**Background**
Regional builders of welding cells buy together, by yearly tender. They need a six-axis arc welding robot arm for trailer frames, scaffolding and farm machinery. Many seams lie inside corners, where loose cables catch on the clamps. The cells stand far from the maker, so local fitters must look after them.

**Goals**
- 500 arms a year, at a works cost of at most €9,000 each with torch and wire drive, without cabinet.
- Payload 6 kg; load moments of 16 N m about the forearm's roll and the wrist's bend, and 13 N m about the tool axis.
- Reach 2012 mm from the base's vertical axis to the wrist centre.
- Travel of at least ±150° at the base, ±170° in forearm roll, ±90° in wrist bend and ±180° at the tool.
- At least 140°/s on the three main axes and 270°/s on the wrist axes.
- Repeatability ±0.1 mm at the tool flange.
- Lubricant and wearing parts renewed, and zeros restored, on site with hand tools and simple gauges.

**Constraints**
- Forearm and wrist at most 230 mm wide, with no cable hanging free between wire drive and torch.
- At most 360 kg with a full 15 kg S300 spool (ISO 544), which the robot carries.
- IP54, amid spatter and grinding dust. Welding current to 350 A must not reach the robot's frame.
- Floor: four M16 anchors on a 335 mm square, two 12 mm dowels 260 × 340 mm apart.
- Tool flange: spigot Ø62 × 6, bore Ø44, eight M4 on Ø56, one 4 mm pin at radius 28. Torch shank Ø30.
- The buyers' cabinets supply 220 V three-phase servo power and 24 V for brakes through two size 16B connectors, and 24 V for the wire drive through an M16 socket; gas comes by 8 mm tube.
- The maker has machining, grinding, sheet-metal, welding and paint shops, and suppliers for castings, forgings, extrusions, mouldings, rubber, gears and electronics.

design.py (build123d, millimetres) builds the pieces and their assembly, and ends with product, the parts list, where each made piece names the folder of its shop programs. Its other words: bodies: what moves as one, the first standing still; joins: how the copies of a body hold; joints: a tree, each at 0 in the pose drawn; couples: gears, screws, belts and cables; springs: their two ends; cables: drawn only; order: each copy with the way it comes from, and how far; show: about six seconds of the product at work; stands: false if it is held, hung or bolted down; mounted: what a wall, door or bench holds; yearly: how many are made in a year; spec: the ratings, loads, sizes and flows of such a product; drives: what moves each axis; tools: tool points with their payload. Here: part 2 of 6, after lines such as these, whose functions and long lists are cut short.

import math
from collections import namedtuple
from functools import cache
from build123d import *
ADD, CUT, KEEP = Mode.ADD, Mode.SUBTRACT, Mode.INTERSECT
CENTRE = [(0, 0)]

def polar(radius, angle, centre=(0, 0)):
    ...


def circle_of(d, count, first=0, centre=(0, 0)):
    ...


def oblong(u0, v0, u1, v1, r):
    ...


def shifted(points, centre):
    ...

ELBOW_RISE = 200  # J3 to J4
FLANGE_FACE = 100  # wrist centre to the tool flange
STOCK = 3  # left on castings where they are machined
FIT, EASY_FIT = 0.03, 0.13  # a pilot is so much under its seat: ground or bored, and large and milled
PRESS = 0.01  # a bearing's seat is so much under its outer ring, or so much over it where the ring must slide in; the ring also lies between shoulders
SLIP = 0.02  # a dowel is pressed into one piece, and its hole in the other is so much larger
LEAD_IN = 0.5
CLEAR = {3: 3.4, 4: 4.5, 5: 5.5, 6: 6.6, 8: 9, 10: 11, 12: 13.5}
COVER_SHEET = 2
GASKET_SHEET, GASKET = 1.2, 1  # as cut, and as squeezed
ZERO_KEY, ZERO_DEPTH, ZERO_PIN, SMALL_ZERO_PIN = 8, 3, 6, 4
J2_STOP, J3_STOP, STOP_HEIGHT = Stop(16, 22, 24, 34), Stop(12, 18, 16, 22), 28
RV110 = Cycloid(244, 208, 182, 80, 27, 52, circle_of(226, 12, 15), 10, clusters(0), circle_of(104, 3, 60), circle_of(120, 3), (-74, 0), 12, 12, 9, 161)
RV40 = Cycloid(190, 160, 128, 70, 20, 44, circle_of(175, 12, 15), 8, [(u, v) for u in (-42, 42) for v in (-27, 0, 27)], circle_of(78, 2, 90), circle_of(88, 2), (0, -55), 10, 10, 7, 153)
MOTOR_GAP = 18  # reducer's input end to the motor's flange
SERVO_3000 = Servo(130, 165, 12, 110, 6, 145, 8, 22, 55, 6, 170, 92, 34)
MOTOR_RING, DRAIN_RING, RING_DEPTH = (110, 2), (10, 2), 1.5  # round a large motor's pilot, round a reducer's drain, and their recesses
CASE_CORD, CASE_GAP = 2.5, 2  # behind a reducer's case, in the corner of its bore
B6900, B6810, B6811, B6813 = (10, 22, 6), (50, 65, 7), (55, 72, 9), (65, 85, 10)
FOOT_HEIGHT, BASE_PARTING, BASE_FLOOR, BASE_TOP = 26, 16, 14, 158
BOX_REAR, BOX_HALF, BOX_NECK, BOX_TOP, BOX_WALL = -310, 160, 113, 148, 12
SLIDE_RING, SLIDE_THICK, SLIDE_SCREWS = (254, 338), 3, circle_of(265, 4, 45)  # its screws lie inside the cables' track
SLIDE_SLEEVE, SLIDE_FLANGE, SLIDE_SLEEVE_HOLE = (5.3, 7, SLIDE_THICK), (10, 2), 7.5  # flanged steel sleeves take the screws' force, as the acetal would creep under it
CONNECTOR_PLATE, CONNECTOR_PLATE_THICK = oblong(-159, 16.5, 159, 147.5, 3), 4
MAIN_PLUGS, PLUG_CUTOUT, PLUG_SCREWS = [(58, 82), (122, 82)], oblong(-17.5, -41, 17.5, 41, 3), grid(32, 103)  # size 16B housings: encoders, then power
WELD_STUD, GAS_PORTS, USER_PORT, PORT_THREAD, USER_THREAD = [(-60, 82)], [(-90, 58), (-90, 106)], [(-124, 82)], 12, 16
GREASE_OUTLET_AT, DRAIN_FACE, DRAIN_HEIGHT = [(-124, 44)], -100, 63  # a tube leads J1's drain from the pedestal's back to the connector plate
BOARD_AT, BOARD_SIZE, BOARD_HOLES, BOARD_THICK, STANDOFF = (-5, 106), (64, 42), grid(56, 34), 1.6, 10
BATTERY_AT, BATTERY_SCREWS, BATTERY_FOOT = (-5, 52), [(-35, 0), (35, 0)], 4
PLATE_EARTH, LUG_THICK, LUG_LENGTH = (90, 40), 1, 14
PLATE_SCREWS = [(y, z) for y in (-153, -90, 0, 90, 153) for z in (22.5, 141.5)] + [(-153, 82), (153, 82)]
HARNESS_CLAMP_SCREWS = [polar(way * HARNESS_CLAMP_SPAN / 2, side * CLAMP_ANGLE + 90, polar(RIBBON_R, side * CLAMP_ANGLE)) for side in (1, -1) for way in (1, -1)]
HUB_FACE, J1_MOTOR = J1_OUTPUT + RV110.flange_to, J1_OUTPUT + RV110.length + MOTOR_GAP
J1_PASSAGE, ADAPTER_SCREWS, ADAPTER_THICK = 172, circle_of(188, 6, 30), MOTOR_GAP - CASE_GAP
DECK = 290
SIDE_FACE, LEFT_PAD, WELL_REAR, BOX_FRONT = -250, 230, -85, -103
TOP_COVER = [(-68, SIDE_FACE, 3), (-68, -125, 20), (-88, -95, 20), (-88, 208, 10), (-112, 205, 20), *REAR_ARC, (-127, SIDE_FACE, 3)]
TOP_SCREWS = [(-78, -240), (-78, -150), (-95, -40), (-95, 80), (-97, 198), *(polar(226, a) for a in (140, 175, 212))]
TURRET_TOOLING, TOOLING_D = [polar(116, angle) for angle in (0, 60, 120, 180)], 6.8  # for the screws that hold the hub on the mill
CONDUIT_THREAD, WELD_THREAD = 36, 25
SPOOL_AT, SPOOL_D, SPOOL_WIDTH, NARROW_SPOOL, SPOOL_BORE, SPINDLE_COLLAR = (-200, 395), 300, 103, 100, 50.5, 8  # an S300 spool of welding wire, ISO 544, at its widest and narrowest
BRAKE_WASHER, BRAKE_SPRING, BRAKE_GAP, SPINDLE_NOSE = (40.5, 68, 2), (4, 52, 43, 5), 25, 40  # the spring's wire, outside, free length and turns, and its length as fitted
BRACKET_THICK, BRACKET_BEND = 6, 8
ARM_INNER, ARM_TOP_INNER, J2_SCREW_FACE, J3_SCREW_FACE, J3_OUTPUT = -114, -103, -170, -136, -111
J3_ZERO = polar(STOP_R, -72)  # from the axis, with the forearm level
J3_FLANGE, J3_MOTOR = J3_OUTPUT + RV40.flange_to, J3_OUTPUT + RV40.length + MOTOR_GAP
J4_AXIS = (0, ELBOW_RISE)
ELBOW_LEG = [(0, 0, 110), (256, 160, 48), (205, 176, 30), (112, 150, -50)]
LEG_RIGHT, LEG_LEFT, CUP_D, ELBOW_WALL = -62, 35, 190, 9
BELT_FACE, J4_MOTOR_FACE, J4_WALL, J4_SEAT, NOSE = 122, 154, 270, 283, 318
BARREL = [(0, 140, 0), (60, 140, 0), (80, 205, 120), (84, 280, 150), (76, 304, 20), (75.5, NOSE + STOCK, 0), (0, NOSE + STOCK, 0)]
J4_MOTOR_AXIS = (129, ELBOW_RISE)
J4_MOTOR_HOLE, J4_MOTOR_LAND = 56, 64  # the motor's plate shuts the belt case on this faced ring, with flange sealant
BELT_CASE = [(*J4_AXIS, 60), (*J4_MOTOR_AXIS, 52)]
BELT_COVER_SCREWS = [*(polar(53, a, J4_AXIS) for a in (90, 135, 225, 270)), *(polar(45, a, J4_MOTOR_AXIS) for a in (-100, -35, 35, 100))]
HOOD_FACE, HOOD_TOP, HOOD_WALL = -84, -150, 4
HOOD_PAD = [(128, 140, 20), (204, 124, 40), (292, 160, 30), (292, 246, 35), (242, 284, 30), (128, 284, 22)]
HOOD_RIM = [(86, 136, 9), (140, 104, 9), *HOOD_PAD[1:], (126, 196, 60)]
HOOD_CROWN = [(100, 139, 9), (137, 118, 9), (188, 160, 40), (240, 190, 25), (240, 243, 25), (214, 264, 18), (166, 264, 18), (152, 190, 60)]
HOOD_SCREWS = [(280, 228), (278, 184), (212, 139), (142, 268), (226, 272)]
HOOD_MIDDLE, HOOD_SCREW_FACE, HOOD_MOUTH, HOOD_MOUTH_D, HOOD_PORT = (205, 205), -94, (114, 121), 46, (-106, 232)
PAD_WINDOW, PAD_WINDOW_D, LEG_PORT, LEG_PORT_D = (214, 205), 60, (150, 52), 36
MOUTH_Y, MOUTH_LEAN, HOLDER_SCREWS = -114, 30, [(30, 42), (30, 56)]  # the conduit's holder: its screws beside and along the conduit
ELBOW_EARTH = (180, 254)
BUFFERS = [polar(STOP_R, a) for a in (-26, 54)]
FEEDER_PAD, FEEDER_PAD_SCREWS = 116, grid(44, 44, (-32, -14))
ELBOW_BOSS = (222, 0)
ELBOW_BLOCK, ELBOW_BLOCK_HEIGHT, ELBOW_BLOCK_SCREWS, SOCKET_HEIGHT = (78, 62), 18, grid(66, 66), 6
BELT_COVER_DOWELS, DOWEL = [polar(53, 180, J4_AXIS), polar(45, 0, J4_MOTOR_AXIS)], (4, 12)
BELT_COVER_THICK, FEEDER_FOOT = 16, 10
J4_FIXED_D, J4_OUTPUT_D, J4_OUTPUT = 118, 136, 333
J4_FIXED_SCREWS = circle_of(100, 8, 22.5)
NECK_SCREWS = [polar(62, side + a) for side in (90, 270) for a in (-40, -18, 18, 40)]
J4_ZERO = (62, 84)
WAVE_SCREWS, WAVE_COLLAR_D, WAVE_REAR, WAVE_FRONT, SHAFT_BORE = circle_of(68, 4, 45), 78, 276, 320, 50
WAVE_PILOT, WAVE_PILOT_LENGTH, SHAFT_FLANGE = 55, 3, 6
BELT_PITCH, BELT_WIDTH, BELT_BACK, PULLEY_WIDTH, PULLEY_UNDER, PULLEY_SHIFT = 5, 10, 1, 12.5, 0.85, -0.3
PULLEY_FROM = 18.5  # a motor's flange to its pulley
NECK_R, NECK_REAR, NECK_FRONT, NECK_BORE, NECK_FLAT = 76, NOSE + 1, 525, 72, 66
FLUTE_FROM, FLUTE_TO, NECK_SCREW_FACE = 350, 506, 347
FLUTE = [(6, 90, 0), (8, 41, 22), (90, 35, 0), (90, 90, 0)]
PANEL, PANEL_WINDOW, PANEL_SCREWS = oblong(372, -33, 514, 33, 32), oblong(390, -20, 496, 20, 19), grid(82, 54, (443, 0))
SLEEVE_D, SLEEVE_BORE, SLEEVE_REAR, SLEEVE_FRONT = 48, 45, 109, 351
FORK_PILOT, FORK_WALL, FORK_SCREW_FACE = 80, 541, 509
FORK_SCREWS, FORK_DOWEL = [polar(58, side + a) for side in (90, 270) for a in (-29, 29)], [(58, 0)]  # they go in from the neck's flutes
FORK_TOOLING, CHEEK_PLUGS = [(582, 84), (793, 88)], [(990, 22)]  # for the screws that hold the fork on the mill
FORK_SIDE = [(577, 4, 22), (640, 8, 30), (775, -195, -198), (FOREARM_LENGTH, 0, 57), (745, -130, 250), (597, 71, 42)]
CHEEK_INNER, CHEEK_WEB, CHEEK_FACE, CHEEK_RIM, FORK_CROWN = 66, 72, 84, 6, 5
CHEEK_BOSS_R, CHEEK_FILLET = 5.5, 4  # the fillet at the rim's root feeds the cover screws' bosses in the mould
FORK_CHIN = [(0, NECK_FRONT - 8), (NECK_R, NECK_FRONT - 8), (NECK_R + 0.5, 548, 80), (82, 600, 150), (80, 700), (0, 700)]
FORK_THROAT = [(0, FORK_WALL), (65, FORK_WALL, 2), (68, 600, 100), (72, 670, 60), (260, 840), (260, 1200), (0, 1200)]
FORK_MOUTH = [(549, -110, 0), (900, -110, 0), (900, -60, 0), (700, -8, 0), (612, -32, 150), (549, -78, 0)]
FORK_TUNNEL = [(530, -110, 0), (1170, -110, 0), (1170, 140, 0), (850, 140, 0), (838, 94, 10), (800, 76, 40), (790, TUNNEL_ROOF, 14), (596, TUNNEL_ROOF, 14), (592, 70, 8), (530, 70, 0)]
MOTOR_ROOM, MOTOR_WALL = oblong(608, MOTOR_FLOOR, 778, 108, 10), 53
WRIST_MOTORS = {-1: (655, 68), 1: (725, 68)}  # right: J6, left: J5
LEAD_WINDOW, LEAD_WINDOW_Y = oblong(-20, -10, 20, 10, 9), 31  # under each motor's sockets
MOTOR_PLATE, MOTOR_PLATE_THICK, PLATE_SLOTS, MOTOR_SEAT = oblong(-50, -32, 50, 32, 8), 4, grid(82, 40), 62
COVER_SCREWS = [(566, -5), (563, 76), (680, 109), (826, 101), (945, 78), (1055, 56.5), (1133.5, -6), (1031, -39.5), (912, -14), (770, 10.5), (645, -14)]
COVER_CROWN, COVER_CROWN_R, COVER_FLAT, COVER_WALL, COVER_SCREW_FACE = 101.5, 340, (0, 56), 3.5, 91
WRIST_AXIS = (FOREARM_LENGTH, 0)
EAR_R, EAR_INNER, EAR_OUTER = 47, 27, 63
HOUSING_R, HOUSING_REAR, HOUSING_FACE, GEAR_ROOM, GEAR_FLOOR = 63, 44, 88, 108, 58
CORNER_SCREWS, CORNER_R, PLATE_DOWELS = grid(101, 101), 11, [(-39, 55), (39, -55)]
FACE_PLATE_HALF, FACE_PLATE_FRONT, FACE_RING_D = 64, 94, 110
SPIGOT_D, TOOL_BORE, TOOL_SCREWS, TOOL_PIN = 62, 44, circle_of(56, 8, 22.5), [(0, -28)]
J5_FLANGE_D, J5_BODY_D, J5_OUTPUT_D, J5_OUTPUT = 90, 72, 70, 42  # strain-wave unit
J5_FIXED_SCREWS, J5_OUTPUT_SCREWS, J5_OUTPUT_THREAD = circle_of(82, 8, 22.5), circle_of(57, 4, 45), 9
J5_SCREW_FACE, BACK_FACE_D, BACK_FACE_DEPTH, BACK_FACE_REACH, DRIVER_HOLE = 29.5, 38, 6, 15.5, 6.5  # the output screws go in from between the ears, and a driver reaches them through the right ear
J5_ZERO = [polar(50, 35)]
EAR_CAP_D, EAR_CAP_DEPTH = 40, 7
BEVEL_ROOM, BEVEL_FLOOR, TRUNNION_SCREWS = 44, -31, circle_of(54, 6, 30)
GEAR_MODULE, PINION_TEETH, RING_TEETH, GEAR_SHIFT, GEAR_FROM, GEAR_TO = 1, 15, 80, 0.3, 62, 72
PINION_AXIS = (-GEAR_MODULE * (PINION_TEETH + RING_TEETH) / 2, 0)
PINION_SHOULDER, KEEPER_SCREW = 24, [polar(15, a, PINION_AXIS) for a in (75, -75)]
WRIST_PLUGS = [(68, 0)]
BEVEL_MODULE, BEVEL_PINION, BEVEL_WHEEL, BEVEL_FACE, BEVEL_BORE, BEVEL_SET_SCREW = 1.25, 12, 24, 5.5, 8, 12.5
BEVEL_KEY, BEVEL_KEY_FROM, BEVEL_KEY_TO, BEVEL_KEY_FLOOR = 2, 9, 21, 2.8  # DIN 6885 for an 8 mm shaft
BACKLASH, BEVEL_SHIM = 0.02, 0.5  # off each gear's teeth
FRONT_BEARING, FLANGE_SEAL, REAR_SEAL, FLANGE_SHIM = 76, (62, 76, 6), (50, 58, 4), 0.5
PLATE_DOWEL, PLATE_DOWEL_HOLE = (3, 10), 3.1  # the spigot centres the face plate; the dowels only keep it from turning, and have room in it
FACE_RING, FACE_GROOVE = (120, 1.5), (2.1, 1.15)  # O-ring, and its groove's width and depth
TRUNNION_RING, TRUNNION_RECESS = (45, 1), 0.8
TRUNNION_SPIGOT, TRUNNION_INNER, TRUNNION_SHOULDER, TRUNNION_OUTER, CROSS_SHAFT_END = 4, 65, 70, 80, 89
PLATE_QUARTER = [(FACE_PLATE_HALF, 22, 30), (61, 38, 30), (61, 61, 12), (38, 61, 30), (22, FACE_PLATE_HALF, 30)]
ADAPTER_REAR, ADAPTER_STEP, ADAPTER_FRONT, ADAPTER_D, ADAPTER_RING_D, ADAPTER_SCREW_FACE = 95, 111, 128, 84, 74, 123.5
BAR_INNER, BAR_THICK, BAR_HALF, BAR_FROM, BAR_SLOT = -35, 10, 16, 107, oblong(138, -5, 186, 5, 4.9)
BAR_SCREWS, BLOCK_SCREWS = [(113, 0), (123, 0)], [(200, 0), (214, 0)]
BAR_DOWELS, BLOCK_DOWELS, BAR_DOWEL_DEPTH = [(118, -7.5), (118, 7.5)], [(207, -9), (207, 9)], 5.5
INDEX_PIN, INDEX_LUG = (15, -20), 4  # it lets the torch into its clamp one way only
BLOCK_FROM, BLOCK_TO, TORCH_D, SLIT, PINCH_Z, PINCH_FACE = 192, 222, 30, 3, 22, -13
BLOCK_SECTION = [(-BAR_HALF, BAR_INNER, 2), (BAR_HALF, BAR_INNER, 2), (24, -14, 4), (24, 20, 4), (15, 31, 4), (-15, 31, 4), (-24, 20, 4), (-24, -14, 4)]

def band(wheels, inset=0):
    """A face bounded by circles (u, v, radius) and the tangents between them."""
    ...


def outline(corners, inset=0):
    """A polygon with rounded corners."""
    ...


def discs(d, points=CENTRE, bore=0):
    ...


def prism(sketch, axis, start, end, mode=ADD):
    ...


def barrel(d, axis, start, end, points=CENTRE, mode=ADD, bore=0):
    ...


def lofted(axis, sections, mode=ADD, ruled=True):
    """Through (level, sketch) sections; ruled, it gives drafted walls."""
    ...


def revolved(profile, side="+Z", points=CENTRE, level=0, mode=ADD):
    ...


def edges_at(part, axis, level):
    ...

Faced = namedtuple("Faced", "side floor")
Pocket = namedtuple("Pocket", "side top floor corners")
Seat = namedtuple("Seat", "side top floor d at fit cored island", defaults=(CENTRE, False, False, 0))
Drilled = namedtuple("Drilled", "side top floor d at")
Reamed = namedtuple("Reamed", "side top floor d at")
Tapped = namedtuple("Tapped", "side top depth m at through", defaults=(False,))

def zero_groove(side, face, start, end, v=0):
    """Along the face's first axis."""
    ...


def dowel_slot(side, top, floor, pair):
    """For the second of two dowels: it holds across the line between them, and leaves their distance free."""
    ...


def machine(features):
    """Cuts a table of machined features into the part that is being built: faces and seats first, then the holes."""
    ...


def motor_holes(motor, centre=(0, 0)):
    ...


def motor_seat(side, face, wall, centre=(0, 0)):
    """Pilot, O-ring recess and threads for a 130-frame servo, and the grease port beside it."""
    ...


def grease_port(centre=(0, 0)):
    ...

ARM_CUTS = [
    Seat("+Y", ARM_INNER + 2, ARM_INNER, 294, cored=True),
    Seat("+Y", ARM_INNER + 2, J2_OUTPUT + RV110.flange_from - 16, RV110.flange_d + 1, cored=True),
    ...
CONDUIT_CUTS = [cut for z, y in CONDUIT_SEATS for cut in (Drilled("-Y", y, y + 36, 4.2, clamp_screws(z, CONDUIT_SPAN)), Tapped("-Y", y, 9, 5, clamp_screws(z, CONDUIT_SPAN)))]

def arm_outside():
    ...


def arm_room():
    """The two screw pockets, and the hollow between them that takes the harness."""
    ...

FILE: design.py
def make_lower_arm():
    with BuildPart() as arm:
        add(arm_outside())
        add(arm_room(), mode=CUT)
        machine(ARM_CUTS + CONDUIT_CUTS)
    return arm.part


# ================================================================ Elbow
J4_PLATE_SCREWS = shifted(PLATE_SLOTS, J4_MOTOR_AXIS)
J4_MOTOR_PADS = [shifted(oblong(-9, -6, 9, 6, 4.9), at) for at in J4_PLATE_SCREWS]
J4_MOTOR_SEAT = Seat("+X", J4_MOTOR_FACE, J4_MOTOR_FACE, J4_MOTOR_LAND + 2, [J4_MOTOR_AXIS])
HOLDER_HOLES = [polar(along, 90 - MOUTH_LEAN, polar(beside, -MOUTH_LEAN, HOOD_MOUTH)) for beside, along in HOLDER_SCREWS]
ELBOW_CUTS = [
    Seat("-Y", J3_FLANGE, J3_FLANGE, 250, island=RV40.pilot_d - 10),
    Seat("-Y", J3_FLANGE, J3_OUTPUT + RV40.length + CASE_GAP, RV40.pilot_d, fit=True, cored=True),
    Tapped("-Y", J3_FLANGE, 20, RV40.case_screw, RV40.case_holes),
    Tapped("-Y", J3_FLANGE, J3_STOP.thread + 3, J3_STOP.screw, BUFFERS),
    Reamed("-Y", J3_FLANGE, J3_FLANGE + 14, ZERO_PIN, [J3_ZERO]),
    Faced("-Y", HOOD_FACE),
    Tapped("-Y", HOOD_FACE, 12, 5, HOOD_SCREWS + HOLDER_HOLES),
    Tapped("-Y", HOOD_FACE, 10, 4, [*shifted(ELBOW_BLOCK_SCREWS, PAD_WINDOW), ELBOW_EARTH]),
    Seat("+Y", J3_MOTOR, J3_MOTOR, 174),
    *motor_seat("+Y", J3_MOTOR, MOTOR_GAP - CASE_GAP),
    Faced("+X", NOSE),
    Seat("+X", NOSE, NOSE - 4.5, J4_OUTPUT_D + 2, [J4_AXIS]),
    Seat("+X", NOSE - 4.5, J4_SEAT, J4_FIXED_D, [J4_AXIS], fit=True, cored=True),
    Drilled("+X", J4_SEAT, J4_WALL - 1, CLEAR[6], shifted(J4_FIXED_SCREWS, J4_AXIS)),
    zero_groove("+X", NOSE, *J4_ZERO, ELBOW_RISE),
    Pocket("-X", BELT_FACE, BELT_FACE, oblong(-72, ELBOW_RISE - 62, 195, ELBOW_RISE + 70, 26)),
    Tapped("-X", BELT_FACE, 10.5, 4, BELT_COVER_SCREWS),
    Reamed("-X", BELT_FACE, BELT_FACE + 8, DOWEL[0], BELT_COVER_DOWELS),
    *(Pocket("+X", J4_MOTOR_FACE, J4_MOTOR_FACE, pad) for pad in J4_MOTOR_PADS),
    J4_MOTOR_SEAT,
    Tapped("-X", J4_MOTOR_FACE - 9, 9, 4, J4_PLATE_SCREWS[1:3], True),
    Tapped("+X", J4_MOTOR_FACE, 9, 4, J4_PLATE_SCREWS[::3]),
    Pocket("+Z", FEEDER_PAD, FEEDER_PAD, oblong(-80, -62, 16, 34, 11)),
    Tapped("+Z", FEEDER_PAD, 12, 6, FEEDER_PAD_SCREWS),
]


def elbow_leg():
    with BuildPart() as leg:
        lofted("Y", [(LEG_RIGHT, band(ELBOW_LEG, 1.6)), (0, band(ELBOW_LEG)), (LEG_LEFT, band(ELBOW_LEG, 1))])
        fillet(edges_at(leg, "Y", LEG_RIGHT), 9)
        fillet(edges_at(leg, "Y", LEG_LEFT), 9)
    return leg.part


@cache
def elbow_outside():
    with BuildPart() as elbow:
        add(elbow_leg())
        revolved(BARREL, "+X", [J4_AXIS])
        lofted("Y", [(HOOD_FACE - STOCK, outline(HOOD_PAD)), (0, outline(HOOD_PAD, -1.6))])
        prism(band(BELT_CASE), "X", BELT_FACE - STOCK, J4_MOTOR_FACE - 1)
        for pad in J4_MOTOR_PADS:
            prism(outline(pad), "X", J4_MOTOR_FACE - 2, J4_MOTOR_FACE + 2)
        barrel(J4_MOTOR_LAND, "X", J4_MOTOR_FACE - 2, J4_MOTOR_FACE + 2, [J4_MOTOR_AXIS])
        revolved([(0, -J3_FLANGE + STOCK), (RV40.flange_d / 2 + 2, -J3_FLANGE + STOCK), (RV40.flange_d / 2 + 3, 50), (0, 50)], "-Y")
        revolved([(0, -J3_FLANGE + STOCK), (11, -J3_FLANGE + STOCK), (15, 0), (0, 0)], "-Y", [*BUFFERS, J3_ZERO])
        lofted("Y", [(y, outline(oblong(-67, 70, 3, FEEDER_PAD + STOCK, 3), inset)) for y, inset in ((-48, 1), (0, 0), (20, 0.5))])
        revolved([(0, 0), (19, 0), (17, 94, 3), (0, 95)], "+Z", [ELBOW_BOSS], ELBOW_RISE)
    return elbow.part


@cache
def elbow_room():
    with BuildPart() as room:
        prism(band(ELBOW_LEG, ELBOW_WALL), "Y", LEG_RIGHT + ELBOW_WALL, LEG_LEFT - ELBOW_WALL)
        barrel(2 * ELBOW_LEG[0][2] + 20, "Y", LEG_RIGHT, LEG_LEFT, mode=CUT)
        prism(outline(oblong(J4_WALL - 4, 0, 400, 300, 0)), "Y", LEG_RIGHT, LEG_LEFT, CUT)
        revolved([(0, BELT_FACE - 10), (46, BELT_FACE - 10), (46, 146), (64, 190, 40), (64, J4_WALL, 4), (41, J4_WALL), (41, J4_SEAT + 10), (0, J4_SEAT + 10)], "+X", [J4_AXIS])
        prism(band(BELT_CASE, 14.5), "X", BELT_FACE - 10, J4_MOTOR_FACE - 9)
        barrel(12, "X", BELT_FACE - 10, 200, shifted(J4_FIXED_SCREWS, J4_AXIS))
        barrel(J4_MOTOR_HOLE, "X", J4_MOTOR_FACE - 12, J4_MOTOR_FACE + 8, [J4_MOTOR_AXIS])
        barrel(PAD_WINDOW_D, "Y", HOOD_FACE - 10, -40, [PAD_WINDOW])
        barrel(LEG_PORT_D, "Y", 0, LEG_LEFT + 10, [LEG_PORT])
        revolved([(0, J3_MOTOR + STOCK), (CUP_D / 2 - 2, J3_MOTOR + STOCK, 4), (CUP_D / 2 + 1, LEG_LEFT + 10), (0, LEG_LEFT + 10)], "+Y")
    return room.part


def make_elbow_housing():
    with BuildPart() as elbow:
        add(elbow_outside())
        add(elbow_room(), mode=CUT)
        machine(ELBOW_CUTS)
    return elbow.part


HOOD_CUTS = [
    Faced("+Y", HOOD_FACE),
    Drilled("+Y", HOOD_FACE, HOOD_SCREW_FACE - 2, CLEAR[5], HOOD_SCREWS),
    Seat("-Y", HOOD_SCREW_FACE, HOOD_SCREW_FACE, 10, HOOD_SCREWS),
]


def hood_form(wall=0):
    """A dome that narrows from its rim to a small flat crown."""
    sections = []
    for y, share in ((HOOD_FACE + 2 + wall, 0), (-104, 0.06), (-122, 0.22), (-137 + wall / 2, 0.52), (HOOD_TOP + wall, 1)):
        corners = [tuple(a + (b - a) * share for a, b in zip(rim, crown)) for rim, crown in zip(HOOD_RIM, HOOD_CROWN)]
        sections.append((y, outline(corners, wall)))
    with BuildPart() as form:
        lofted("Y", sections, ruled=False)
        fillet(edges_at(form, "Y", HOOD_TOP + wall), 9 - wall)
    return form.part


def screw_pocket(at, radius, floor):
    """A drafted recess from a screw's seat out through the hood's flank."""
    outward = polar(30, math.degrees(math.atan2(at[1] - HOOD_MIDDLE[1], at[0] - HOOD_MIDDLE[0])), at)
    with BuildPart() as pocket:  # wide enough for the sand to stand
        lofted("Y", [(y, band([(*at, radius + draft), (*outward, radius + 10 + draft)])) for y, draft in ((floor, 0), (HOOD_TOP - 4, 2))])
    return pocket.part


@cache
def hood_outside():
    with BuildPart() as hood:
        add(hood_form())
        add([screw_pocket(at, 6.5, HOOD_SCREW_FACE - 1.5) for at in HOOD_SCREWS], mode=CUT)
    return hood.part


@cache
def hood_casting():
    with BuildPart() as hollow:
        add(hood_form(HOOD_WALL))
        add([screw_pocket(at, 6 + HOOD_WALL, HOOD_FACE + 10) for at in HOOD_SCREWS], mode=CUT)
    with BuildPart() as hood:
        add(hood_outside())
        add(hollow.part, mode=CUT)
        with Locations(Pos(HOOD_MOUTH[0], 0, HOOD_MOUTH[1]) * Rot(0, MOUTH_LEAN, 0)):
            add(notch(HOOD_MOUTH_D, MOUTH_Y, 24), mode=CUT)
        with Locations(Pos(HOOD_PAD[-1][0] + 2, 0, HOOD_PORT[1]) * Rot(0, 90, 0)):
            add(notch(18, HOOD_PORT[0] + 8, 14), mode=CUT)
    return hood.part


def notch(d, y, half_length):
    """A cable way, open toward the hood's rim."""
    with BuildPart() as tool:
        prism(band([(0, y, d / 2), (0, HOOD_FACE + 30, d / 2 + 2)]), "Z", -half_length, half_length)
    return tool.part


def make_elbow_hood():
    with BuildPart() as hood:
        add(hood_casting())
        machine(HOOD_CUTS)
    return hood.part


# ================================================================ Neck
NECK_CUTS = [
    Faced("-X", NECK_REAR),
    Seat("-X", NECK_REAR, J4_OUTPUT, J4_OUTPUT_D + EASY_FIT - FIT, fit=True, cored=True),
    Seat("-X", J4_OUTPUT, SLEEVE_FRONT, SLEEVE_D - 0.09, fit=True),
    Drilled("-X", J4_OUTPUT, NECK_SCREW_FACE + 4, CLEAR[5], NECK_SCREWS),
    zero_groove("-X", NECK_REAR, *J4_ZERO),
    Faced("+X", NECK_FRONT),
    Seat("+X", NECK_FRONT, NECK_FRONT - 6, FORK_PILOT, fit=True),
    Drilled("+X", NECK_FRONT, FLUTE_TO - 6, CLEAR[8], FORK_SCREWS),
    Reamed("+X", NECK_FRONT, NECK_FRONT - 8, DOWEL[0], FORK_DOWEL),
    Drilled("+X", NECK_FRONT, FLUTE_TO - 6, 9, NECK_SCREWS),
    *(cut for side, out in (("+Y", 1), ("-Y", -1)) for cut in (
        Pocket(side, out * (NECK_R - STOCK), out * NECK_FLAT, oblong(368, -56, 518, 56, 11)),
        Tapped(side, out * NECK_FLAT, 8, 4, PANEL_SCREWS),
        *(Pocket(side, out * 66, out * 12, oblong(NECK_SCREW_FACE, z, NECK_SCREW_FACE + 17, z + 52, 8.2)) for z in (34, -86)),
        *(Pocket(side, out * 66, out * 20, oblong(FORK_SCREW_FACE - 17, z, FORK_SCREW_FACE, z + 50, 8.2)) for z in (35.5, -85.5)))),
]


@cache
def neck_outside():
    with BuildPart() as neck:
        revolved([(0, NECK_REAR - STOCK), (NECK_R, NECK_REAR - STOCK), (NECK_R, FLUTE_FROM - 6, 6), (NECK_R - 3, FLUTE_FROM + 6, 6), (NECK_R - 3, FLUTE_TO - 4, 6),
                  (NECK_R, FLUTE_TO + 8, 6), (NECK_R, NECK_FRONT + STOCK), (0, NECK_FRONT + STOCK)], "+X")
        add([flute(y, z) for y in (1, -1) for z in (1, -1)], mode=CUT)
    return neck.part


def flute(side, up):
    """One of four, between the ribs and the side boxes; it gives the screws at the rear their room."""
    with BuildPart() as tool:
        prism(outline([(side * y, up * z, r) for y, z, r in FLUTE]), "X", FLUTE_FROM - 6, FLUTE_TO + 4)
        prism(outline([(FLUTE_FROM + 1, 0, 2), (FLUTE_TO - 3, 0, 14), (FLUTE_TO + 1, side * 100, 0), (FLUTE_FROM - 3, side * 100, 0)]), "Z", -100, 100, KEEP)
    return tool.part


@cache
def neck_room():
    with BuildPart() as room:
        revolved([(0, NECK_REAR - 10), (SLEEVE_BORE / 2 - 1, NECK_REAR - 10), (SLEEVE_BORE / 2 - 1, SLEEVE_FRONT + 3), (NECK_BORE / 2, SLEEVE_FRONT + 20, 10), (NECK_BORE / 2, NECK_FRONT + 10), (0, NECK_FRONT + 10)], "+X")
        prism(outline(PANEL_WINDOW), "Y", -NECK_R - 10, NECK_R + 10)
    return room.part


def make_neck():
    with BuildPart() as neck:
        add(neck_outside())
        add(neck_room(), mode=CUT)
        machine(NECK_CUTS)
    return neck.part


# ================================================================ Forearm fork and its covers
CHEEK_NOSE = CHEEK_INNER + 2 + B6813[2]  # the support bearing's outer face
FORK_CUTS = [
    Seat("-X", NECK_FRONT - 5, NECK_FRONT, 170, island=FORK_PILOT - FIT),
    Seat("-X", NECK_FRONT - 5, NECK_FRONT - 5, FORK_PILOT + 6),
    Tapped("-X", NECK_FRONT, FORK_WALL - NECK_FRONT, 8, FORK_SCREWS, True),
    Reamed("-X", NECK_FRONT, NECK_FRONT + 8, DOWEL[0] + SLIP, FORK_DOWEL),
    *(cut for side, out in (("+Y", 1), ("-Y", -1)) for cut in (
        Faced(side, out * CHEEK_FACE),
        Tapped(side, out * CHEEK_FACE, 10.5, 4, COVER_SCREWS),
        Pocket(side, out * CHEEK_WEB, out * MOTOR_SEAT, shifted(oblong(-54, -33, 54, 33, 8.2), WRIST_MOTORS[out])),
        Pocket(side, out * MOTOR_SEAT, out * (MOTOR_WALL - 1), shifted(oblong(-34, -32, 34, 32, 5.2), WRIST_MOTORS[out])),
        Tapped(side, out * MOTOR_SEAT, MOTOR_SEAT - MOTOR_WALL, 4, shifted(PLATE_SLOTS, WRIST_MOTORS[out]), True))),
    Seat("+Y", CHEEK_FACE, CHEEK_WEB, J5_FLANGE_D + 1, [WRIST_AXIS]),
    Seat("+Y", CHEEK_WEB, CHEEK_INNER - 1, J5_BODY_D, [WRIST_AXIS], fit=True),
    Tapped("+Y", CHEEK_WEB, CHEEK_WEB - CHEEK_INNER, 3, shifted(J5_FIXED_SCREWS, WRIST_AXIS), True),
    Seat("-Y", -CHEEK_NOSE, -CHEEK_INNER - 2, B6813[1] - PRESS, [WRIST_AXIS], fit=True),
    Seat("-Y", -CHEEK_INNER - 2, -CHEEK_INNER + 1, B6813[1] - 6, [WRIST_AXIS]),
    Reamed("+Y", CHEEK_FACE, CHEEK_INNER - 1, SMALL_ZERO_PIN, shifted(J5_ZERO, WRIST_AXIS)),
]
FORK_HOLDING = [cut for side, out in (("+Y", 1), ("-Y", -1)) for cut in (
    Drilled(side, out * CHEEK_WEB, -out * 2, TOOLING_D, FORK_TOOLING),
    Tapped(side, out * CHEEK_WEB, CHEEK_WEB - CHEEK_INNER, 8, CHEEK_PLUGS, True))]


def cheek_pocket(side):
    """The room for a belt, with a boss at each cover screw."""
    with BuildPart() as pocket:
        lofted("Y", [(side * CHEEK_WEB, band(FORK_SIDE, CHEEK_RIM + 0.5)), (side * (CHEEK_FACE + 4), band(FORK_SIDE, CHEEK_RIM))])
        fillet(edges_at(pocket, "Y", side * CHEEK_WEB), CHEEK_FILLET)
        revolved([(0, 0), (CHEEK_BOSS_R, 0), (CHEEK_BOSS_R - 0.5, 20), (0, 20)], "+Y" if side > 0 else "-Y", COVER_SCREWS, side * (CHEEK_WEB - 1), CUT)
        lofted("Y", [(side * y, discs(d, [WRIST_AXIS])) for y, d in ((CHEEK_WEB - 1, 109), (CHEEK_NOSE, 108))], CUT)
    return pocket.part


@cache
def fork_outside():
    half = CHEEK_FACE + STOCK
    with BuildPart() as chin:
        revolved(FORK_CHIN, "+X")
        lofted("Y", [(y, outline(FORK_MOUTH, -draft)) for y, draft in ((-half, 2), (0, 0), (half, 2))], CUT)
    with BuildPart() as fork:
        lofted("Y", [(y, band(FORK_SIDE, -crown)) for y, crown in ((-half, -0.3), (0, FORK_CROWN), (half, -0.3))], ruled=False)
        add(chin.part)
        add([cheek_pocket(1), cheek_pocket(-1)], mode=CUT)
    return fork.part

@cache
def fork_room():
    """The tunnel of the torch cable, the slot between the cheeks, and the motors' room in the hump."""
    with BuildPart() as room:
        prism(outline(FORK_TUNNEL), "Y", -CHEEK_INNER, CHEEK_INNER)
        revolved(FORK_THROAT, "+X", mode=KEEP)
        barrel(60, "X", NECK_FRONT - 20, FORK_WALL + 10)
        prism(outline(MOTOR_ROOM), "Y", -MOTOR_WALL, MOTOR_WALL)
        for side, centre in WRIST_MOTORS.items():
            prism(outline(shifted(LEAD_WINDOW, (centre[0], -side * LEAD_WINDOW_Y))), "Z", 15, 40)
            prism(outline(shifted(oblong(-30, -28, 30, 28, 6), centre)), "Y", side * (MOTOR_WALL - 2), side * (CHEEK_WEB + 6))
    return room.part


def make_fork():
    with BuildPart() as fork:
        add(fork_outside())
        add(fork_room(), mode=CUT)
        machine(FORK_CUTS + FORK_HOLDING)
    return fork.part


COVER_FACE = CHEEK_FACE + GASKET


def cover_cuts(side):
    inner, outer = ("-Y", "+Y")[::side]
    return [Faced(inner, side * COVER_FACE),
            Drilled(inner, side * COVER_FACE, side * (COVER_SCREW_FACE + 1), CLEAR[4], COVER_SCREWS),
            Seat(outer, side * (COVER_CROWN - STOCK), side * COVER_SCREW_FACE, 8, COVER_SCREWS)]


def cover_form(wall=0):
    with BuildPart() as form:
        lofted("Y", [(COVER_FACE - 2 - wall, band(FORK_SIDE, wall * 1.3)), (COVER_CROWN + 2, band(FORK_SIDE, wall * 1.3 + 2.5))])
        prism(band([(COVER_CROWN - COVER_CROWN_R, z, COVER_CROWN_R) for z in COVER_FLAT], wall), "X", 500, 1200, KEEP)
        crown = [edge for face in form.faces() if face.normal_at().Y > 0.9 for edge in face.edges()]
        fillet([edge for edge in crown if sum(edge.is_same(other) for other in crown) == 1], 6 - wall)
    return form.part


@cache
def cover_casting(side):
    with BuildPart() as hollow:
        add(cover_form(COVER_WALL))
        revolved([(0, 0), (5.8, 0), (7, 30), (0, 30)], "+Y", COVER_SCREWS, COVER_FACE - 8, CUT)
    with BuildPart() as cover:
        add(cover_form())
        add(hollow.part, mode=CUT)
        if side < 0:
            mirror(about=Plane.XZ, mode=Mode.REPLACE)
    return cover.part


def make_left_cover():
    with BuildPart() as cover:
        add(cover_casting(1))
        machine(cover_cuts(1))
    return cover.part


def make_right_cover():
    with BuildPart() as cover:
        add(cover_casting(-1))
        machine(cover_cuts(-1))
    return cover.part


# ================================================================ Wrist body
REAR_BEARING = GEAR_FLOOR - B6810[2]
REAR_SEAL_SEAT = REAR_BEARING - 0.5 - REAR_SEAL[2]
WRIST_CUTS = [
    Faced("+X", HOUSING_FACE),
    Seat("+X", HOUSING_FACE, GEAR_FLOOR, GEAR_ROOM, fit=True, cored=True),
    Seat("+X", GEAR_FLOOR, REAR_BEARING, B6810[1] + PRESS, fit=True, cored=True),
    Seat("+X", REAR_BEARING, REAR_SEAL_SEAT, REAR_SEAL[1], fit=True),
    Seat("+X", HOUSING_FACE, GEAR_FLOOR, B6900[1] + 2, [PINION_AXIS]),
    Seat("+X", GEAR_FLOOR, PINION_SHOULDER, B6900[1] - PRESS, [PINION_AXIS], fit=True),
    Drilled("+X", PINION_SHOULDER, 8, B6900[1] - 4, [PINION_AXIS]),
    Tapped("+X", GEAR_FLOOR, 7, 4, KEEPER_SCREW),
    Tapped("+X", HOUSING_FACE, 12, 4, CORNER_SCREWS),
    Reamed("+X", HOUSING_FACE, HOUSING_FACE - 7, PLATE_DOWEL[0], PLATE_DOWELS),
    Faced("+Y", EAR_OUTER),
    Seat("+Y", EAR_OUTER, J5_OUTPUT + 4, J5_BODY_D + 2, cored=True),
    Seat("+Y", J5_OUTPUT + 4, J5_OUTPUT, J5_OUTPUT_D, fit=True),
    Seat("+Y", J5_OUTPUT, EAR_INNER - 2, EAR_CAP_D, fit=True),
    Drilled("+Y", J5_OUTPUT, EAR_INNER - 2, CLEAR[5], J5_OUTPUT_SCREWS),
    Reamed("+Y", EAR_OUTER, EAR_OUTER - 8, SMALL_ZERO_PIN, J5_ZERO),
    Faced("-Y", -EAR_OUTER),
    Seat("-Y", -EAR_OUTER, TRUNNION_RECESS - EAR_OUTER, TRUNNION_RING[0] + 2.5 * TRUNNION_RING[1]),
    Seat("-Y", TRUNNION_RECESS - EAR_OUTER, BEVEL_FLOOR, BEVEL_ROOM, fit=True, cored=True),
    Tapped("-Y", -EAR_OUTER, 9, 4, TRUNNION_SCREWS),
    Drilled("-Y", -EAR_OUTER, 3 - EAR_INNER, DRIVER_HOLE, J5_OUTPUT_SCREWS),
    *(Tapped(side, out * HOUSING_R, 10, 5, WRIST_PLUGS, True) for side, out in (("+Z", 1), ("-Z", -1))),
]
BACK_FACES = circle_of(2 * BACK_FACE_REACH, len(J5_OUTPUT_SCREWS), 45)  # a disc cutter's ways, under the heads of the output screws


def housing_section(inset):
    """Round, with a lug for each corner screw of the face plate."""
    with BuildSketch() as section:
        Circle(HOUSING_R - inset)
        for y, z in CORNER_SCREWS:
            add(band([(y, z, CORNER_R), (y / 2, z / 2, CORNER_R + 17.5)], inset))
    return section.sketch


@cache
def wrist_outside():
    front = HOUSING_FACE + STOCK
    with BuildPart() as wrist:
        lofted("X", [(HOUSING_FACE - 26, housing_section(1)), (front, housing_section(0.2))])
        revolved([(0, HOUSING_REAR), (HOUSING_R - 4, HOUSING_REAR, 12), (HOUSING_R - 1.5, HOUSING_FACE - 20), (0, HOUSING_FACE - 20)], "+X")
        add([ear(1), ear(-1)])
    return wrist.part


def wrist_casting():
    with BuildPart() as wrist:
        add(wrist_outside())
        barrel(TOOL_BORE + 3, "X", HOUSING_REAR - 2, HOUSING_FACE + 2 * STOCK, mode=CUT)
    return wrist.part


def ear(side):
    with BuildPart() as body:
        prism(band([(0, 0, EAR_R), (HOUSING_FACE - 14, -EAR_R + 8, 10), (HOUSING_FACE - 14, EAR_R - 8, 10)]), "Y", side * (EAR_INNER - 4), side * (EAR_OUTER + 4))
        prism(outline([(-60, side * (EAR_INNER + 1.2)), (90, side * (EAR_INNER - 1.4)), (90, side * (EAR_OUTER + 2.5)), (-60, side * (EAR_OUTER + 2.5))]), "Z", -60, 60, KEEP)
        fillet(min(body.faces().filter_by(lambda face: abs(face.normal_at().Y) > 0.9), key=lambda face: abs(face.center().Y)).edges(), 6)
    return body.part


def make_wrist_body():
    with BuildPart() as wrist:
        add(wrist_casting())
        machine(WRIST_CUTS)
        for at in BACK_FACES:
            prism(band([(0, 0, BACK_FACE_D / 2), (*at, BACK_FACE_D / 2)]), "Y", J5_SCREW_FACE - BACK_FACE_DEPTH, J5_SCREW_FACE, CUT)
    return wrist.part


# ================================================================ Gear teeth
def gear(teeth, module, shift=0, tip_d=0):
    """Involute teeth at 20 degrees, one of them on the first axis."""
    tip, root = (tip_d or module * (teeth + 2 + 2 * shift)) / 2, module * (teeth / 2 - 1.25 + shift)
    flank = tooth_flank(teeth, module, shift, root, tip)
    rising, falling = ([polar(r, hand * half) for r, half in flank] for hand in (-1, 1))
    with BuildLine() as tooth:
        ThreePointArc(*rising)
        ThreePointArc(rising[-1], (tip, 0), falling[-1])
        ThreePointArc(*reversed(falling))
        Line(falling[0], polar(root, 360 / teeth - flank[0][1]))
    with BuildSketch() as sketch:
        add(Face(Wire([edge.rotate(Axis.Z, 360 * k / teeth) for k in range(teeth) for edge in tooth.edges()])))
    return sketch.sketch


def tooth_flank(teeth, module, shift, root, tip):
    """Radius and half angle of a tooth at its root, middle and tip."""
    pressure, pitch = math.radians(20), module * teeth / 2
    base, half = pitch * math.cos(pressure), (module * (math.pi / 2 + 2 * shift * math.tan(pressure)) - BACKLASH) / (2 * pitch)
    rolls = [(r, math.acos(min(base / r, 1))) for r in (root, (root + tip) / 2, tip)]
    return [(r, math.degrees(half + math.tan(pressure) - pressure - math.tan(roll) + roll)) for r, roll in rolls]


BELT_MODULE = BELT_PITCH / math.pi


def pulley_d(teeth):
    return round(BELT_MODULE * teeth - PULLEY_UNDER, 2)


def pulley_teeth(teeth):
    return gear(teeth, BELT_MODULE, PULLEY_SHIFT, pulley_d(teeth))


def keyway(width, reach):
    return outline(oblong(0, -width / 2, reach, width / 2, 0))


# ================================================================ Turned pieces
# Each has an outside and an inside contour, as (radius, level) in rising order.
Turned = namedtuple("Turned", "outside inside")


def chamfered(contour, way, size=LEAD_IN):
    """The contour with a lead-in at both ends; way is -1 outside and 1 inside."""
    (r0, start), *middle, (r1, end) = contour
    return [(r0 + way * size, start), (r0, start + size), *middle, (r1, end - size), (r1 + way * size, end)]


def turn(shape, side="+Z"):
    (_, start), *_, (_, end) = shape.outside
    revolved(shape.outside + (shape.inside[::-1] or [(0, end), (0, start)]), side)


ADAPTER_UNDER = J1_MOTOR - ADAPTER_THICK
ADAPTER_SEAT, BONDED_SEAL = ADAPTER_UNDER + 9.5, (8.7, 13, 1)
RING_RECESS = MOTOR_RING[0] / 2 + 1.5 * MOTOR_RING[1]
ADAPTER_FIT = 0.01  # picked to the turret's bore, so that the input gear runs within 0.03 of the reducer's axis
J1_ADAPTER = Turned(chamfered([((RV110.pilot_d - ADAPTER_FIT) / 2, z) for z in (ADAPTER_UNDER, J1_MOTOR)], -1),
                    [(SERVO_3000.pilot_d / 2 + LEAD_IN, ADAPTER_UNDER), (SERVO_3000.pilot_d / 2, ADAPTER_UNDER + LEAD_IN), (SERVO_3000.pilot_d / 2, J1_MOTOR - RING_DEPTH),
                     (RING_RECESS, J1_MOTOR - RING_DEPTH), (RING_RECESS, J1_MOTOR)])
J1_ADAPTER_CUTS = [
    Seat("-Z", ADAPTER_UNDER, ADAPTER_SEAT, 14, ADAPTER_SCREWS),
    Drilled("-Z", ADAPTER_SEAT, J1_MOTOR + 1, CLEAR[8], ADAPTER_SCREWS),
    Tapped("-Z", ADAPTER_UNDER, ADAPTER_THICK, SERVO_3000.screw, motor_holes(SERVO_3000) + [grease_port()], True),
]


def make_j1_adapter():
    with BuildPart() as adapter:
        turn(J1_ADAPTER)
        machine(J1_ADAPTER_CUTS)
    return adapter.part


SPOOL_INNER = LEFT_PAD + BRACKET_THICK + SPINDLE_COLLAR
SPINDLE_END = SPINDLE_COLLAR + SPOOL_WIDTH + BRAKE_WASHER[2] + BRAKE_GAP
SPINDLE_STEP = SPINDLE_COLLAR + NARROW_SPOOL - 1
SPINDLE = Turned(chamfered([(34, 0), (34, SPINDLE_COLLAR), (SPOOL_BORE / 2 - 0.25, SPINDLE_COLLAR), (SPOOL_BORE / 2 - 0.25, SPINDLE_STEP - 1), (SPOOL_BORE / 2 - 1.25, SPINDLE_STEP),
                            (SPINDLE_NOSE / 2, SPINDLE_STEP), (SPINDLE_NOSE / 2, SPINDLE_END)], -1), [])
SPINDLE_SCREWS = circle_of(36, 3, 90)
SPINDLE_CUTS = [Tapped("-Z", 0, 17, 8, SPINDLE_SCREWS), Tapped("+Z", SPINDLE_END, 25, 10, CENTRE)]
SPOOL_CAP = Turned(chamfered([(34, 0), (34, 8)], -1, 1), chamfered([(CLEAR[10] / 2, 0), (CLEAR[10] / 2, 8)], 1))


def make_spool_spindle():
    """The spring presses a spool of any standard width against its collar, with 120 to 140 N; with the journal that brakes it with about 3 N m."""
    with BuildPart() as spindle:
        turn(SPINDLE)
        machine(SPINDLE_CUTS)
    return spindle.part


def make_spool_cap():
    with BuildPart() as cap:
        turn(SPOOL_CAP)
    return cap.part


J4_MOTOR = J4_MOTOR_FACE + MOTOR_PLATE_THICK
J4_BEARING, J4_PULLEY_TO = BELT_FACE - B6811[2], J4_MOTOR - PULLEY_FROM
J4_PULLEY_FROM, J4_PULLEY_BORE = J4_PULLEY_TO - PULLEY_WIDTH, 56
WAVE_SCREW_FACE = WAVE_REAR - SHAFT_FLANGE
DRIVE_SHAFT = Turned(chamfered([(B6811[0] / 2 + 0.005, J4_BEARING), (B6811[0] / 2 + 0.005, BELT_FACE), (J4_PULLEY_BORE / 2 - 0.1, BELT_FACE), (J4_PULLEY_BORE / 2 + 0.045, J4_PULLEY_FROM),
                                (J4_PULLEY_BORE / 2 + 0.045, J4_PULLEY_TO), (29.5, J4_PULLEY_TO), (29.5, WAVE_SCREW_FACE), (WAVE_COLLAR_D / 2, WAVE_SCREW_FACE), (WAVE_COLLAR_D / 2, WAVE_REAR),
                                (WAVE_PILOT / 2 - 0.005, WAVE_REAR), (WAVE_PILOT / 2 - 0.005, WAVE_REAR + WAVE_PILOT_LENGTH)], -1),
                     chamfered([(SHAFT_BORE / 2, J4_BEARING), (SHAFT_BORE / 2, WAVE_REAR + WAVE_PILOT_LENGTH)], 1))
DRIVE_SHAFT_CUTS = [Drilled("+X", WAVE_REAR, WAVE_SCREW_FACE - 1, CLEAR[4], WAVE_SCREWS)]


def make_j4_drive_shaft():
    """Hollow; it takes the belt's torque forward to the wave generator, in which its spigot centres it."""
    with BuildPart() as shaft:
        turn(DRIVE_SHAFT, "+X")
        machine(DRIVE_SHAFT_CUTS)
    return shaft.part


def make_cable_sleeve():
    """It keeps the cables off the fast drive shaft, and lies between the neck's shoulder and the belt cover's lip."""
    with BuildPart() as sleeve:
        barrel(SLEEVE_D, "X", SLEEVE_REAR, SLEEVE_FRONT, bore=SLEEVE_BORE)
    return sleeve.part


# The trunnion lies about Z, measured outward from the wrist's middle.
TRUNNION_END, TRUNNION_SCREW_FACE, SMALL_SEAT = EAR_OUTER - TRUNNION_SPIGOT, TRUNNION_OUTER - 4.5, (B6900[1] - PRESS) / 2
TRUNNION_WEB = (TRUNNION_INNER + B6900[2], TRUNNION_OUTER - B6900[2])
TRUNNION = Turned(chamfered([((BEVEL_ROOM - FIT) / 2, TRUNNION_END), ((BEVEL_ROOM - FIT) / 2, EAR_OUTER), (B6813[0] / 2 - LEAD_IN, EAR_OUTER), (B6813[0] / 2 + 0.005, EAR_OUTER + LEAD_IN),
                             (B6813[0] / 2 + 0.005, CHEEK_NOSE), (TRUNNION_SHOULDER / 2, CHEEK_NOSE), (TRUNNION_SHOULDER / 2, TRUNNION_OUTER)], -1),
                  chamfered([(BEVEL_ROOM / 2 - 3, TRUNNION_END), (BEVEL_ROOM / 2 - 3, TRUNNION_INNER), (SMALL_SEAT + LEAD_IN, TRUNNION_INNER), (SMALL_SEAT, TRUNNION_INNER + LEAD_IN),
                             (SMALL_SEAT, TRUNNION_WEB[0]), (9.5, TRUNNION_WEB[0]), (9.5, TRUNNION_WEB[1]), (SMALL_SEAT, TRUNNION_WEB[1]), (SMALL_SEAT, TRUNNION_OUTER)], 1))
TRUNNION_CUTS = [Seat("+Z", TRUNNION_OUTER, TRUNNION_SCREW_FACE, 8, TRUNNION_SCREWS), Drilled("+Z", TRUNNION_SCREW_FACE, EAR_OUTER - 1, CLEAR[4], TRUNNION_SCREWS)]


def make_trunnion():
    """The wrist's right journal; the J6 cross shaft runs through it."""
    with BuildPart() as trunnion:
        turn(TRUNNION)
        machine(TRUNNION_CUTS)
    return trunnion.part


PINION_END = 7
PINION_TIP = GEAR_MODULE * (PINION_TEETH / 2 + 1 + GEAR_SHIFT)
PINION_SHAFT = Turned([(BEVEL_BORE / 2 - LEAD_IN, PINION_END), (BEVEL_BORE / 2 - 0.01, PINION_END + LEAD_IN), (BEVEL_BORE / 2 - 0.01, PINION_SHOULDER + 0.5), (B6900[0] / 2 - LEAD_IN, PINION_SHOULDER + 0.5),
                       (B6900[0] / 2 + 0.005, PINION_SHOULDER + 1), (B6900[0] / 2 + 0.005, GEAR_FLOOR), (6.25, GEAR_FLOOR), (6.25, GEAR_FROM - 0.5), (PINION_TIP, GEAR_FROM - 0.5), (PINION_TIP, GEAR_TO + 0.5)], [])
BEVEL_KEYWAY = oblong(BEVEL_KEY_FROM, -BEVEL_KEY / 2, BEVEL_KEY_TO, BEVEL_KEY / 2, 0.48 * BEVEL_KEY)
PINION_CUTS = [Pocket("-Y", -BEVEL_BORE / 2, -BEVEL_KEY_FLOOR, BEVEL_KEYWAY)]


def make_pinion_shaft():
    with BuildPart() as shaft:
        turn(PINION_SHAFT, "+X")
        prism(blank(discs(3 * PINION_TIP), gear(PINION_TEETH, GEAR_MODULE, GEAR_SHIFT)), "X", GEAR_FROM - 0.5, GEAR_TO + 0.5, CUT)
        machine(PINION_CUTS)
    return shaft.part


SPACER_LENGTH = GEAR_FLOOR - PINION_SHOULDER - 2 * B6900[2]
SPACER = Turned(chamfered([(B6900[1] / 2 - 0.05, z) for z in (0, SPACER_LENGTH)], -1, 0.3), [(9.4, z) for z in (0, SPACER_LENGTH)])


def make_bearing_spacer():
    with BuildPart() as spacer:
        turn(SPACER)
    return spacer.part


RING_TIP = GEAR_MODULE * (RING_TEETH / 2 + 1 - GEAR_SHIFT)
FLANGE_REAR = REAR_SEAL_SEAT + 0.5
FLANGE = Turned(chamfered([(B6810[0] / 2 + 0.005, FLANGE_REAR), (B6810[0] / 2 + 0.005, GEAR_FLOOR), (27, GEAR_FLOOR), (27, GEAR_FROM), (RING_TIP, GEAR_FROM), (RING_TIP, GEAR_TO), (35, GEAR_TO), (35, FRONT_BEARING),
                           (B6813[0] / 2 + 0.005, FRONT_BEARING), (B6813[0] / 2 + 0.005, FRONT_BEARING + B6813[2] - LEAD_IN), (B6813[0] / 2 - LEAD_IN, FRONT_BEARING + B6813[2]),
                           (SPIGOT_D / 2 - 0.005, FRONT_BEARING + B6813[2]), (SPIGOT_D / 2 - 0.005, FLANGE_FACE)], -1, 0.3),
                chamfered([(TOOL_BORE / 2, FLANGE_REAR), (TOOL_BORE / 2, FLANGE_FACE)], 1))
FLANGE_CUTS = [Tapped("+X", FLANGE_FACE, 8, 4, TOOL_SCREWS), Reamed("+X", FLANGE_FACE, FLANGE_FACE - 6.5, 4, TOOL_PIN)]


def make_tool_flange():
    """Hollow, with the J6 ring gear cut on it."""
    with BuildPart() as flange:
        turn(FLANGE, "+X")
        barrel(3 * RING_TIP, "X", GEAR_FROM, GEAR_TO, mode=CUT, bore=TOOL_BORE + 4)
        prism(gear(RING_TEETH, GEAR_MODULE, -GEAR_SHIFT).rotate(Axis.Z, 180 / RING_TEETH), "X", GEAR_FROM, GEAR_TO)
        barrel(TOOL_BORE, "X", GEAR_FROM - 1, GEAR_TO + 1, mode=CUT)
        machine(FLANGE_CUTS)
    return flange.part


TORCH_ADAPTER = Turned(chamfered([(ADAPTER_D / 2, ADAPTER_REAR), (ADAPTER_D / 2, ADAPTER_STEP - 1), (ADAPTER_D / 2 - 1, ADAPTER_STEP), (ADAPTER_RING_D / 2, ADAPTER_STEP), (ADAPTER_RING_D / 2, ADAPTER_FRONT)], -1, 1),
                       chamfered([(SPIGOT_D / 2 + 0.03, ADAPTER_REAR), (SPIGOT_D / 2 + 0.03, FLANGE_FACE), (TOOL_BORE / 2, FLANGE_FACE), (TOOL_BORE / 2, ADAPTER_FRONT)], 1))
TORCH_ADAPTER_CUTS = [
    Seat("+X", ADAPTER_FRONT, ADAPTER_SCREW_FACE, 8, TOOL_SCREWS),
    Drilled("+X", ADAPTER_SCREW_FACE, FLANGE_FACE - 0.5, CLEAR[4], TOOL_SCREWS),
    Reamed("-X", FLANGE_FACE, FLANGE_FACE + 5.5, 4 + SLIP, TOOL_PIN),
    Pocket("-Z", -ADAPTER_D / 2, BAR_INNER, oblong(BAR_FROM - 0.5, -36, ADAPTER_FRONT + 12, 36, 8.2)),
    Tapped("-Z", BAR_INNER, 8.5, 5, BAR_SCREWS),
    Reamed("-Z", BAR_INNER, BAR_INNER + BAR_DOWEL_DEPTH + 0.5, DOWEL[0], BAR_DOWELS),
]


def make_torch_adapter():
    with BuildPart() as adapter:
        turn(TORCH_ADAPTER, "+X")
        machine(TORCH_ADAPTER_CUTS)
    return adapter.part


# ================================================================ Milled pieces
FACE_PLATE = [(*polar(math.hypot(y, z), math.degrees(math.atan2(z, y)) + quarter), r) for quarter in (0, 90, 180, 270) for y, z, r in PLATE_QUARTER]
FACE_PLATE_SCREW, SHIM_SEAT = FACE_PLATE_FRONT - 3, FRONT_BEARING + B6813[2] + FLANGE_SHIM
FACE_PLATE_CUTS = [
    Seat("-X", FRONT_BEARING, HOUSING_FACE, 178, island=GEAR_ROOM - 2 * PRESS),  # the spigot is picked to the wrist body's bore, so that both bearings run in line
    Seat("-X", FRONT_BEARING, SHIM_SEAT, B6813[1] + PRESS, fit=True),  # a sliding seat: the shim is changed without drawing a bearing
    Seat("-X", SHIM_SEAT, FACE_PLATE_FRONT + 0.5, FLANGE_SEAL[1], fit=True),
    Seat("-X", HOUSING_FACE, HOUSING_FACE + FACE_GROOVE[1], sum(FACE_RING) + FACE_GROOVE[0], island=sum(FACE_RING) - FACE_GROOVE[0]),
    Drilled("-X", HOUSING_FACE, FACE_PLATE_FRONT, CLEAR[4], CORNER_SCREWS),
    Reamed("-X", HOUSING_FACE, FACE_PLATE_FRONT + 0.5, PLATE_DOWEL_HOLE, PLATE_DOWELS),
    Seat("+X", FACE_PLATE_FRONT, FACE_PLATE_FRONT - 1, 178, island=FACE_RING_D),
    Seat("+X", FACE_PLATE_FRONT - 1, FACE_PLATE_SCREW, 9, CORNER_SCREWS),
]


def make_face_plate():
    with BuildPart() as plate:
        prism(outline(FACE_PLATE), "X", FRONT_BEARING, FACE_PLATE_FRONT)
        machine(FACE_PLATE_CUTS)
    return plate.part


BELT_COVER_REAR = BELT_FACE - BELT_COVER_THICK
BELT_COVER_CUTS = [
    Seat("+X", BELT_FACE, J4_BEARING, B6811[1] + PRESS, [J4_AXIS], fit=True),  # a sliding seat: the cover comes off by hand
    Seat("+X", J4_BEARING, J4_BEARING - 1, B6811[1] - 5, [J4_AXIS]),
    Seat("+X", J4_BEARING - 1, SLEEVE_REAR - 1, SLEEVE_D + 0.4, [J4_AXIS], fit=True),
    Seat("-X", BELT_COVER_REAR, SLEEVE_REAR - 0.5, SLEEVE_BORE, [J4_AXIS], fit=True),
    Drilled("+X", BELT_FACE, BELT_COVER_REAR - 0.5, CLEAR[4], BELT_COVER_SCREWS),
    Reamed("+X", BELT_FACE, BELT_FACE - 8, DOWEL[0] + SLIP, BELT_COVER_DOWELS[:1]),
    dowel_slot("+X", BELT_FACE, BELT_FACE - 8, BELT_COVER_DOWELS),
]


def make_belt_cover():
    with BuildPart() as cover:
        prism(band(BELT_CASE), "X", BELT_COVER_REAR, BELT_FACE)
        machine(BELT_COVER_CUTS)
    return cover.part


PINCH_SCREW = [((BLOCK_FROM + BLOCK_TO) / 2, PINCH_Z)]
TORCH_CLAMP_CUTS = [
    Seat("+X", BLOCK_TO, BLOCK_FROM - 0.5, TORCH_D, fit=True),
    Tapped("-Z", BAR_INNER, 11, 5, BLOCK_SCREWS),
    Reamed("-Z", BAR_INNER, BAR_INNER + BAR_DOWEL_DEPTH + 0.5, DOWEL[0], BLOCK_DOWELS),
    Reamed("+X", BLOCK_TO, BLOCK_TO - DOWEL[1] + INDEX_LUG - 1, DOWEL[0], [INDEX_PIN]),
    Seat("-Y", -24, PINCH_FACE, 11, PINCH_SCREW),
    Drilled("-Y", PINCH_FACE, -SLIT / 2 + 0.5, CLEAR[6], PINCH_SCREW),
    Tapped("-Y", SLIT / 2, 25, 6, PINCH_SCREW, True),
    Pocket("+Z", 31, TORCH_D / 2 - 1, oblong(BLOCK_FROM - 4, -SLIT / 2, BLOCK_TO + 4, SLIT / 2, 1.3)),
]


def make_torch_clamp():
    with BuildPart() as clamp:
        prism(outline(BLOCK_SECTION), "X", BLOCK_FROM, BLOCK_TO)
        machine(TORCH_CLAMP_CUTS)
    return clamp.part


# ================================================================ Cut and bent pieces
def blank(shape, *openings):
    """A flat outline less its openings."""
    with BuildSketch() as sketch:
        add(shape)
        for opening in openings:
            add(opening, mode=CUT)
    return sketch.sketch


def plate(sketch, axis, start, thickness, cuts=()):
    with BuildPart() as part:
        prism(sketch, axis, start, start + thickness)
        machine(cuts)
    return part.part


PLATE_INNER = BOX_REAR - GASKET
PLATE_OUTER = PLATE_INNER - CONNECTOR_PLATE_THICK
MAIN_PLUG_SCREWS = [at for centre in MAIN_PLUGS for at in shifted(PLUG_SCREWS, centre)]
STANDOFFS, STANDOFF_D = shifted(BOARD_HOLES, BOARD_AT), 4.2
CONNECTOR_PLATE_CUTS = [Tapped("+X", PLATE_INNER, CONNECTOR_PLATE_THICK, 4, [*MAIN_PLUG_SCREWS, *shifted(BATTERY_SCREWS, BATTERY_AT), PLATE_EARTH], True),
                        Reamed("+X", PLATE_INNER, PLATE_OUTER - 1, STANDOFF_D, STANDOFFS)]


def connector_plate_blank():
    return blank(outline(CONNECTOR_PLATE), discs(CLEAR[5], PLATE_SCREWS), *(outline(shifted(PLUG_CUTOUT, at)) for at in MAIN_PLUGS),
                 discs(WELD_THREAD + 0.5, WELD_STUD), discs(PORT_THREAD + 0.5, GAS_PORTS + GREASE_OUTLET_AT), discs(USER_THREAD + 0.5, USER_PORT))


def make_connector_plate():
    return plate(connector_plate_blank(), "X", PLATE_OUTER, CONNECTOR_PLATE_THICK, CONNECTOR_PLATE_CUTS)


GASKET_SWELL = (GASKET_SHEET - GASKET) / 2  # gaskets are drawn free, so far into each face


def plate_gasket_blank():
    return blank(outline(CONNECTOR_PLATE), outline(CONNECTOR_PLATE, 12), discs(5.2, PLATE_SCREWS))


def make_plate_gasket():
    return plate(plate_gasket_blank(), "X", PLATE_INNER - GASKET_SWELL, GASKET_SHEET)


def slide_ring_blank():
    return blank(discs(SLIDE_RING[1], bore=SLIDE_RING[0]), discs(SLIDE_SLEEVE_HOLE, SLIDE_SCREWS), discs(CLEAR[5], HARNESS_CLAMP_SCREWS))


def make_slide_ring():
    """The harness's loop rolls on it."""
    return plate(slide_ring_blank(), "Z", BASE_FLOOR, SLIDE_THICK)


def top_cover_blank():
    return blank(outline(TOP_COVER), discs(CLEAR[5], TOP_SCREWS))


def make_top_cover():
    return plate(top_cover_blank(), "Z", DECK + GASKET, COVER_SHEET)
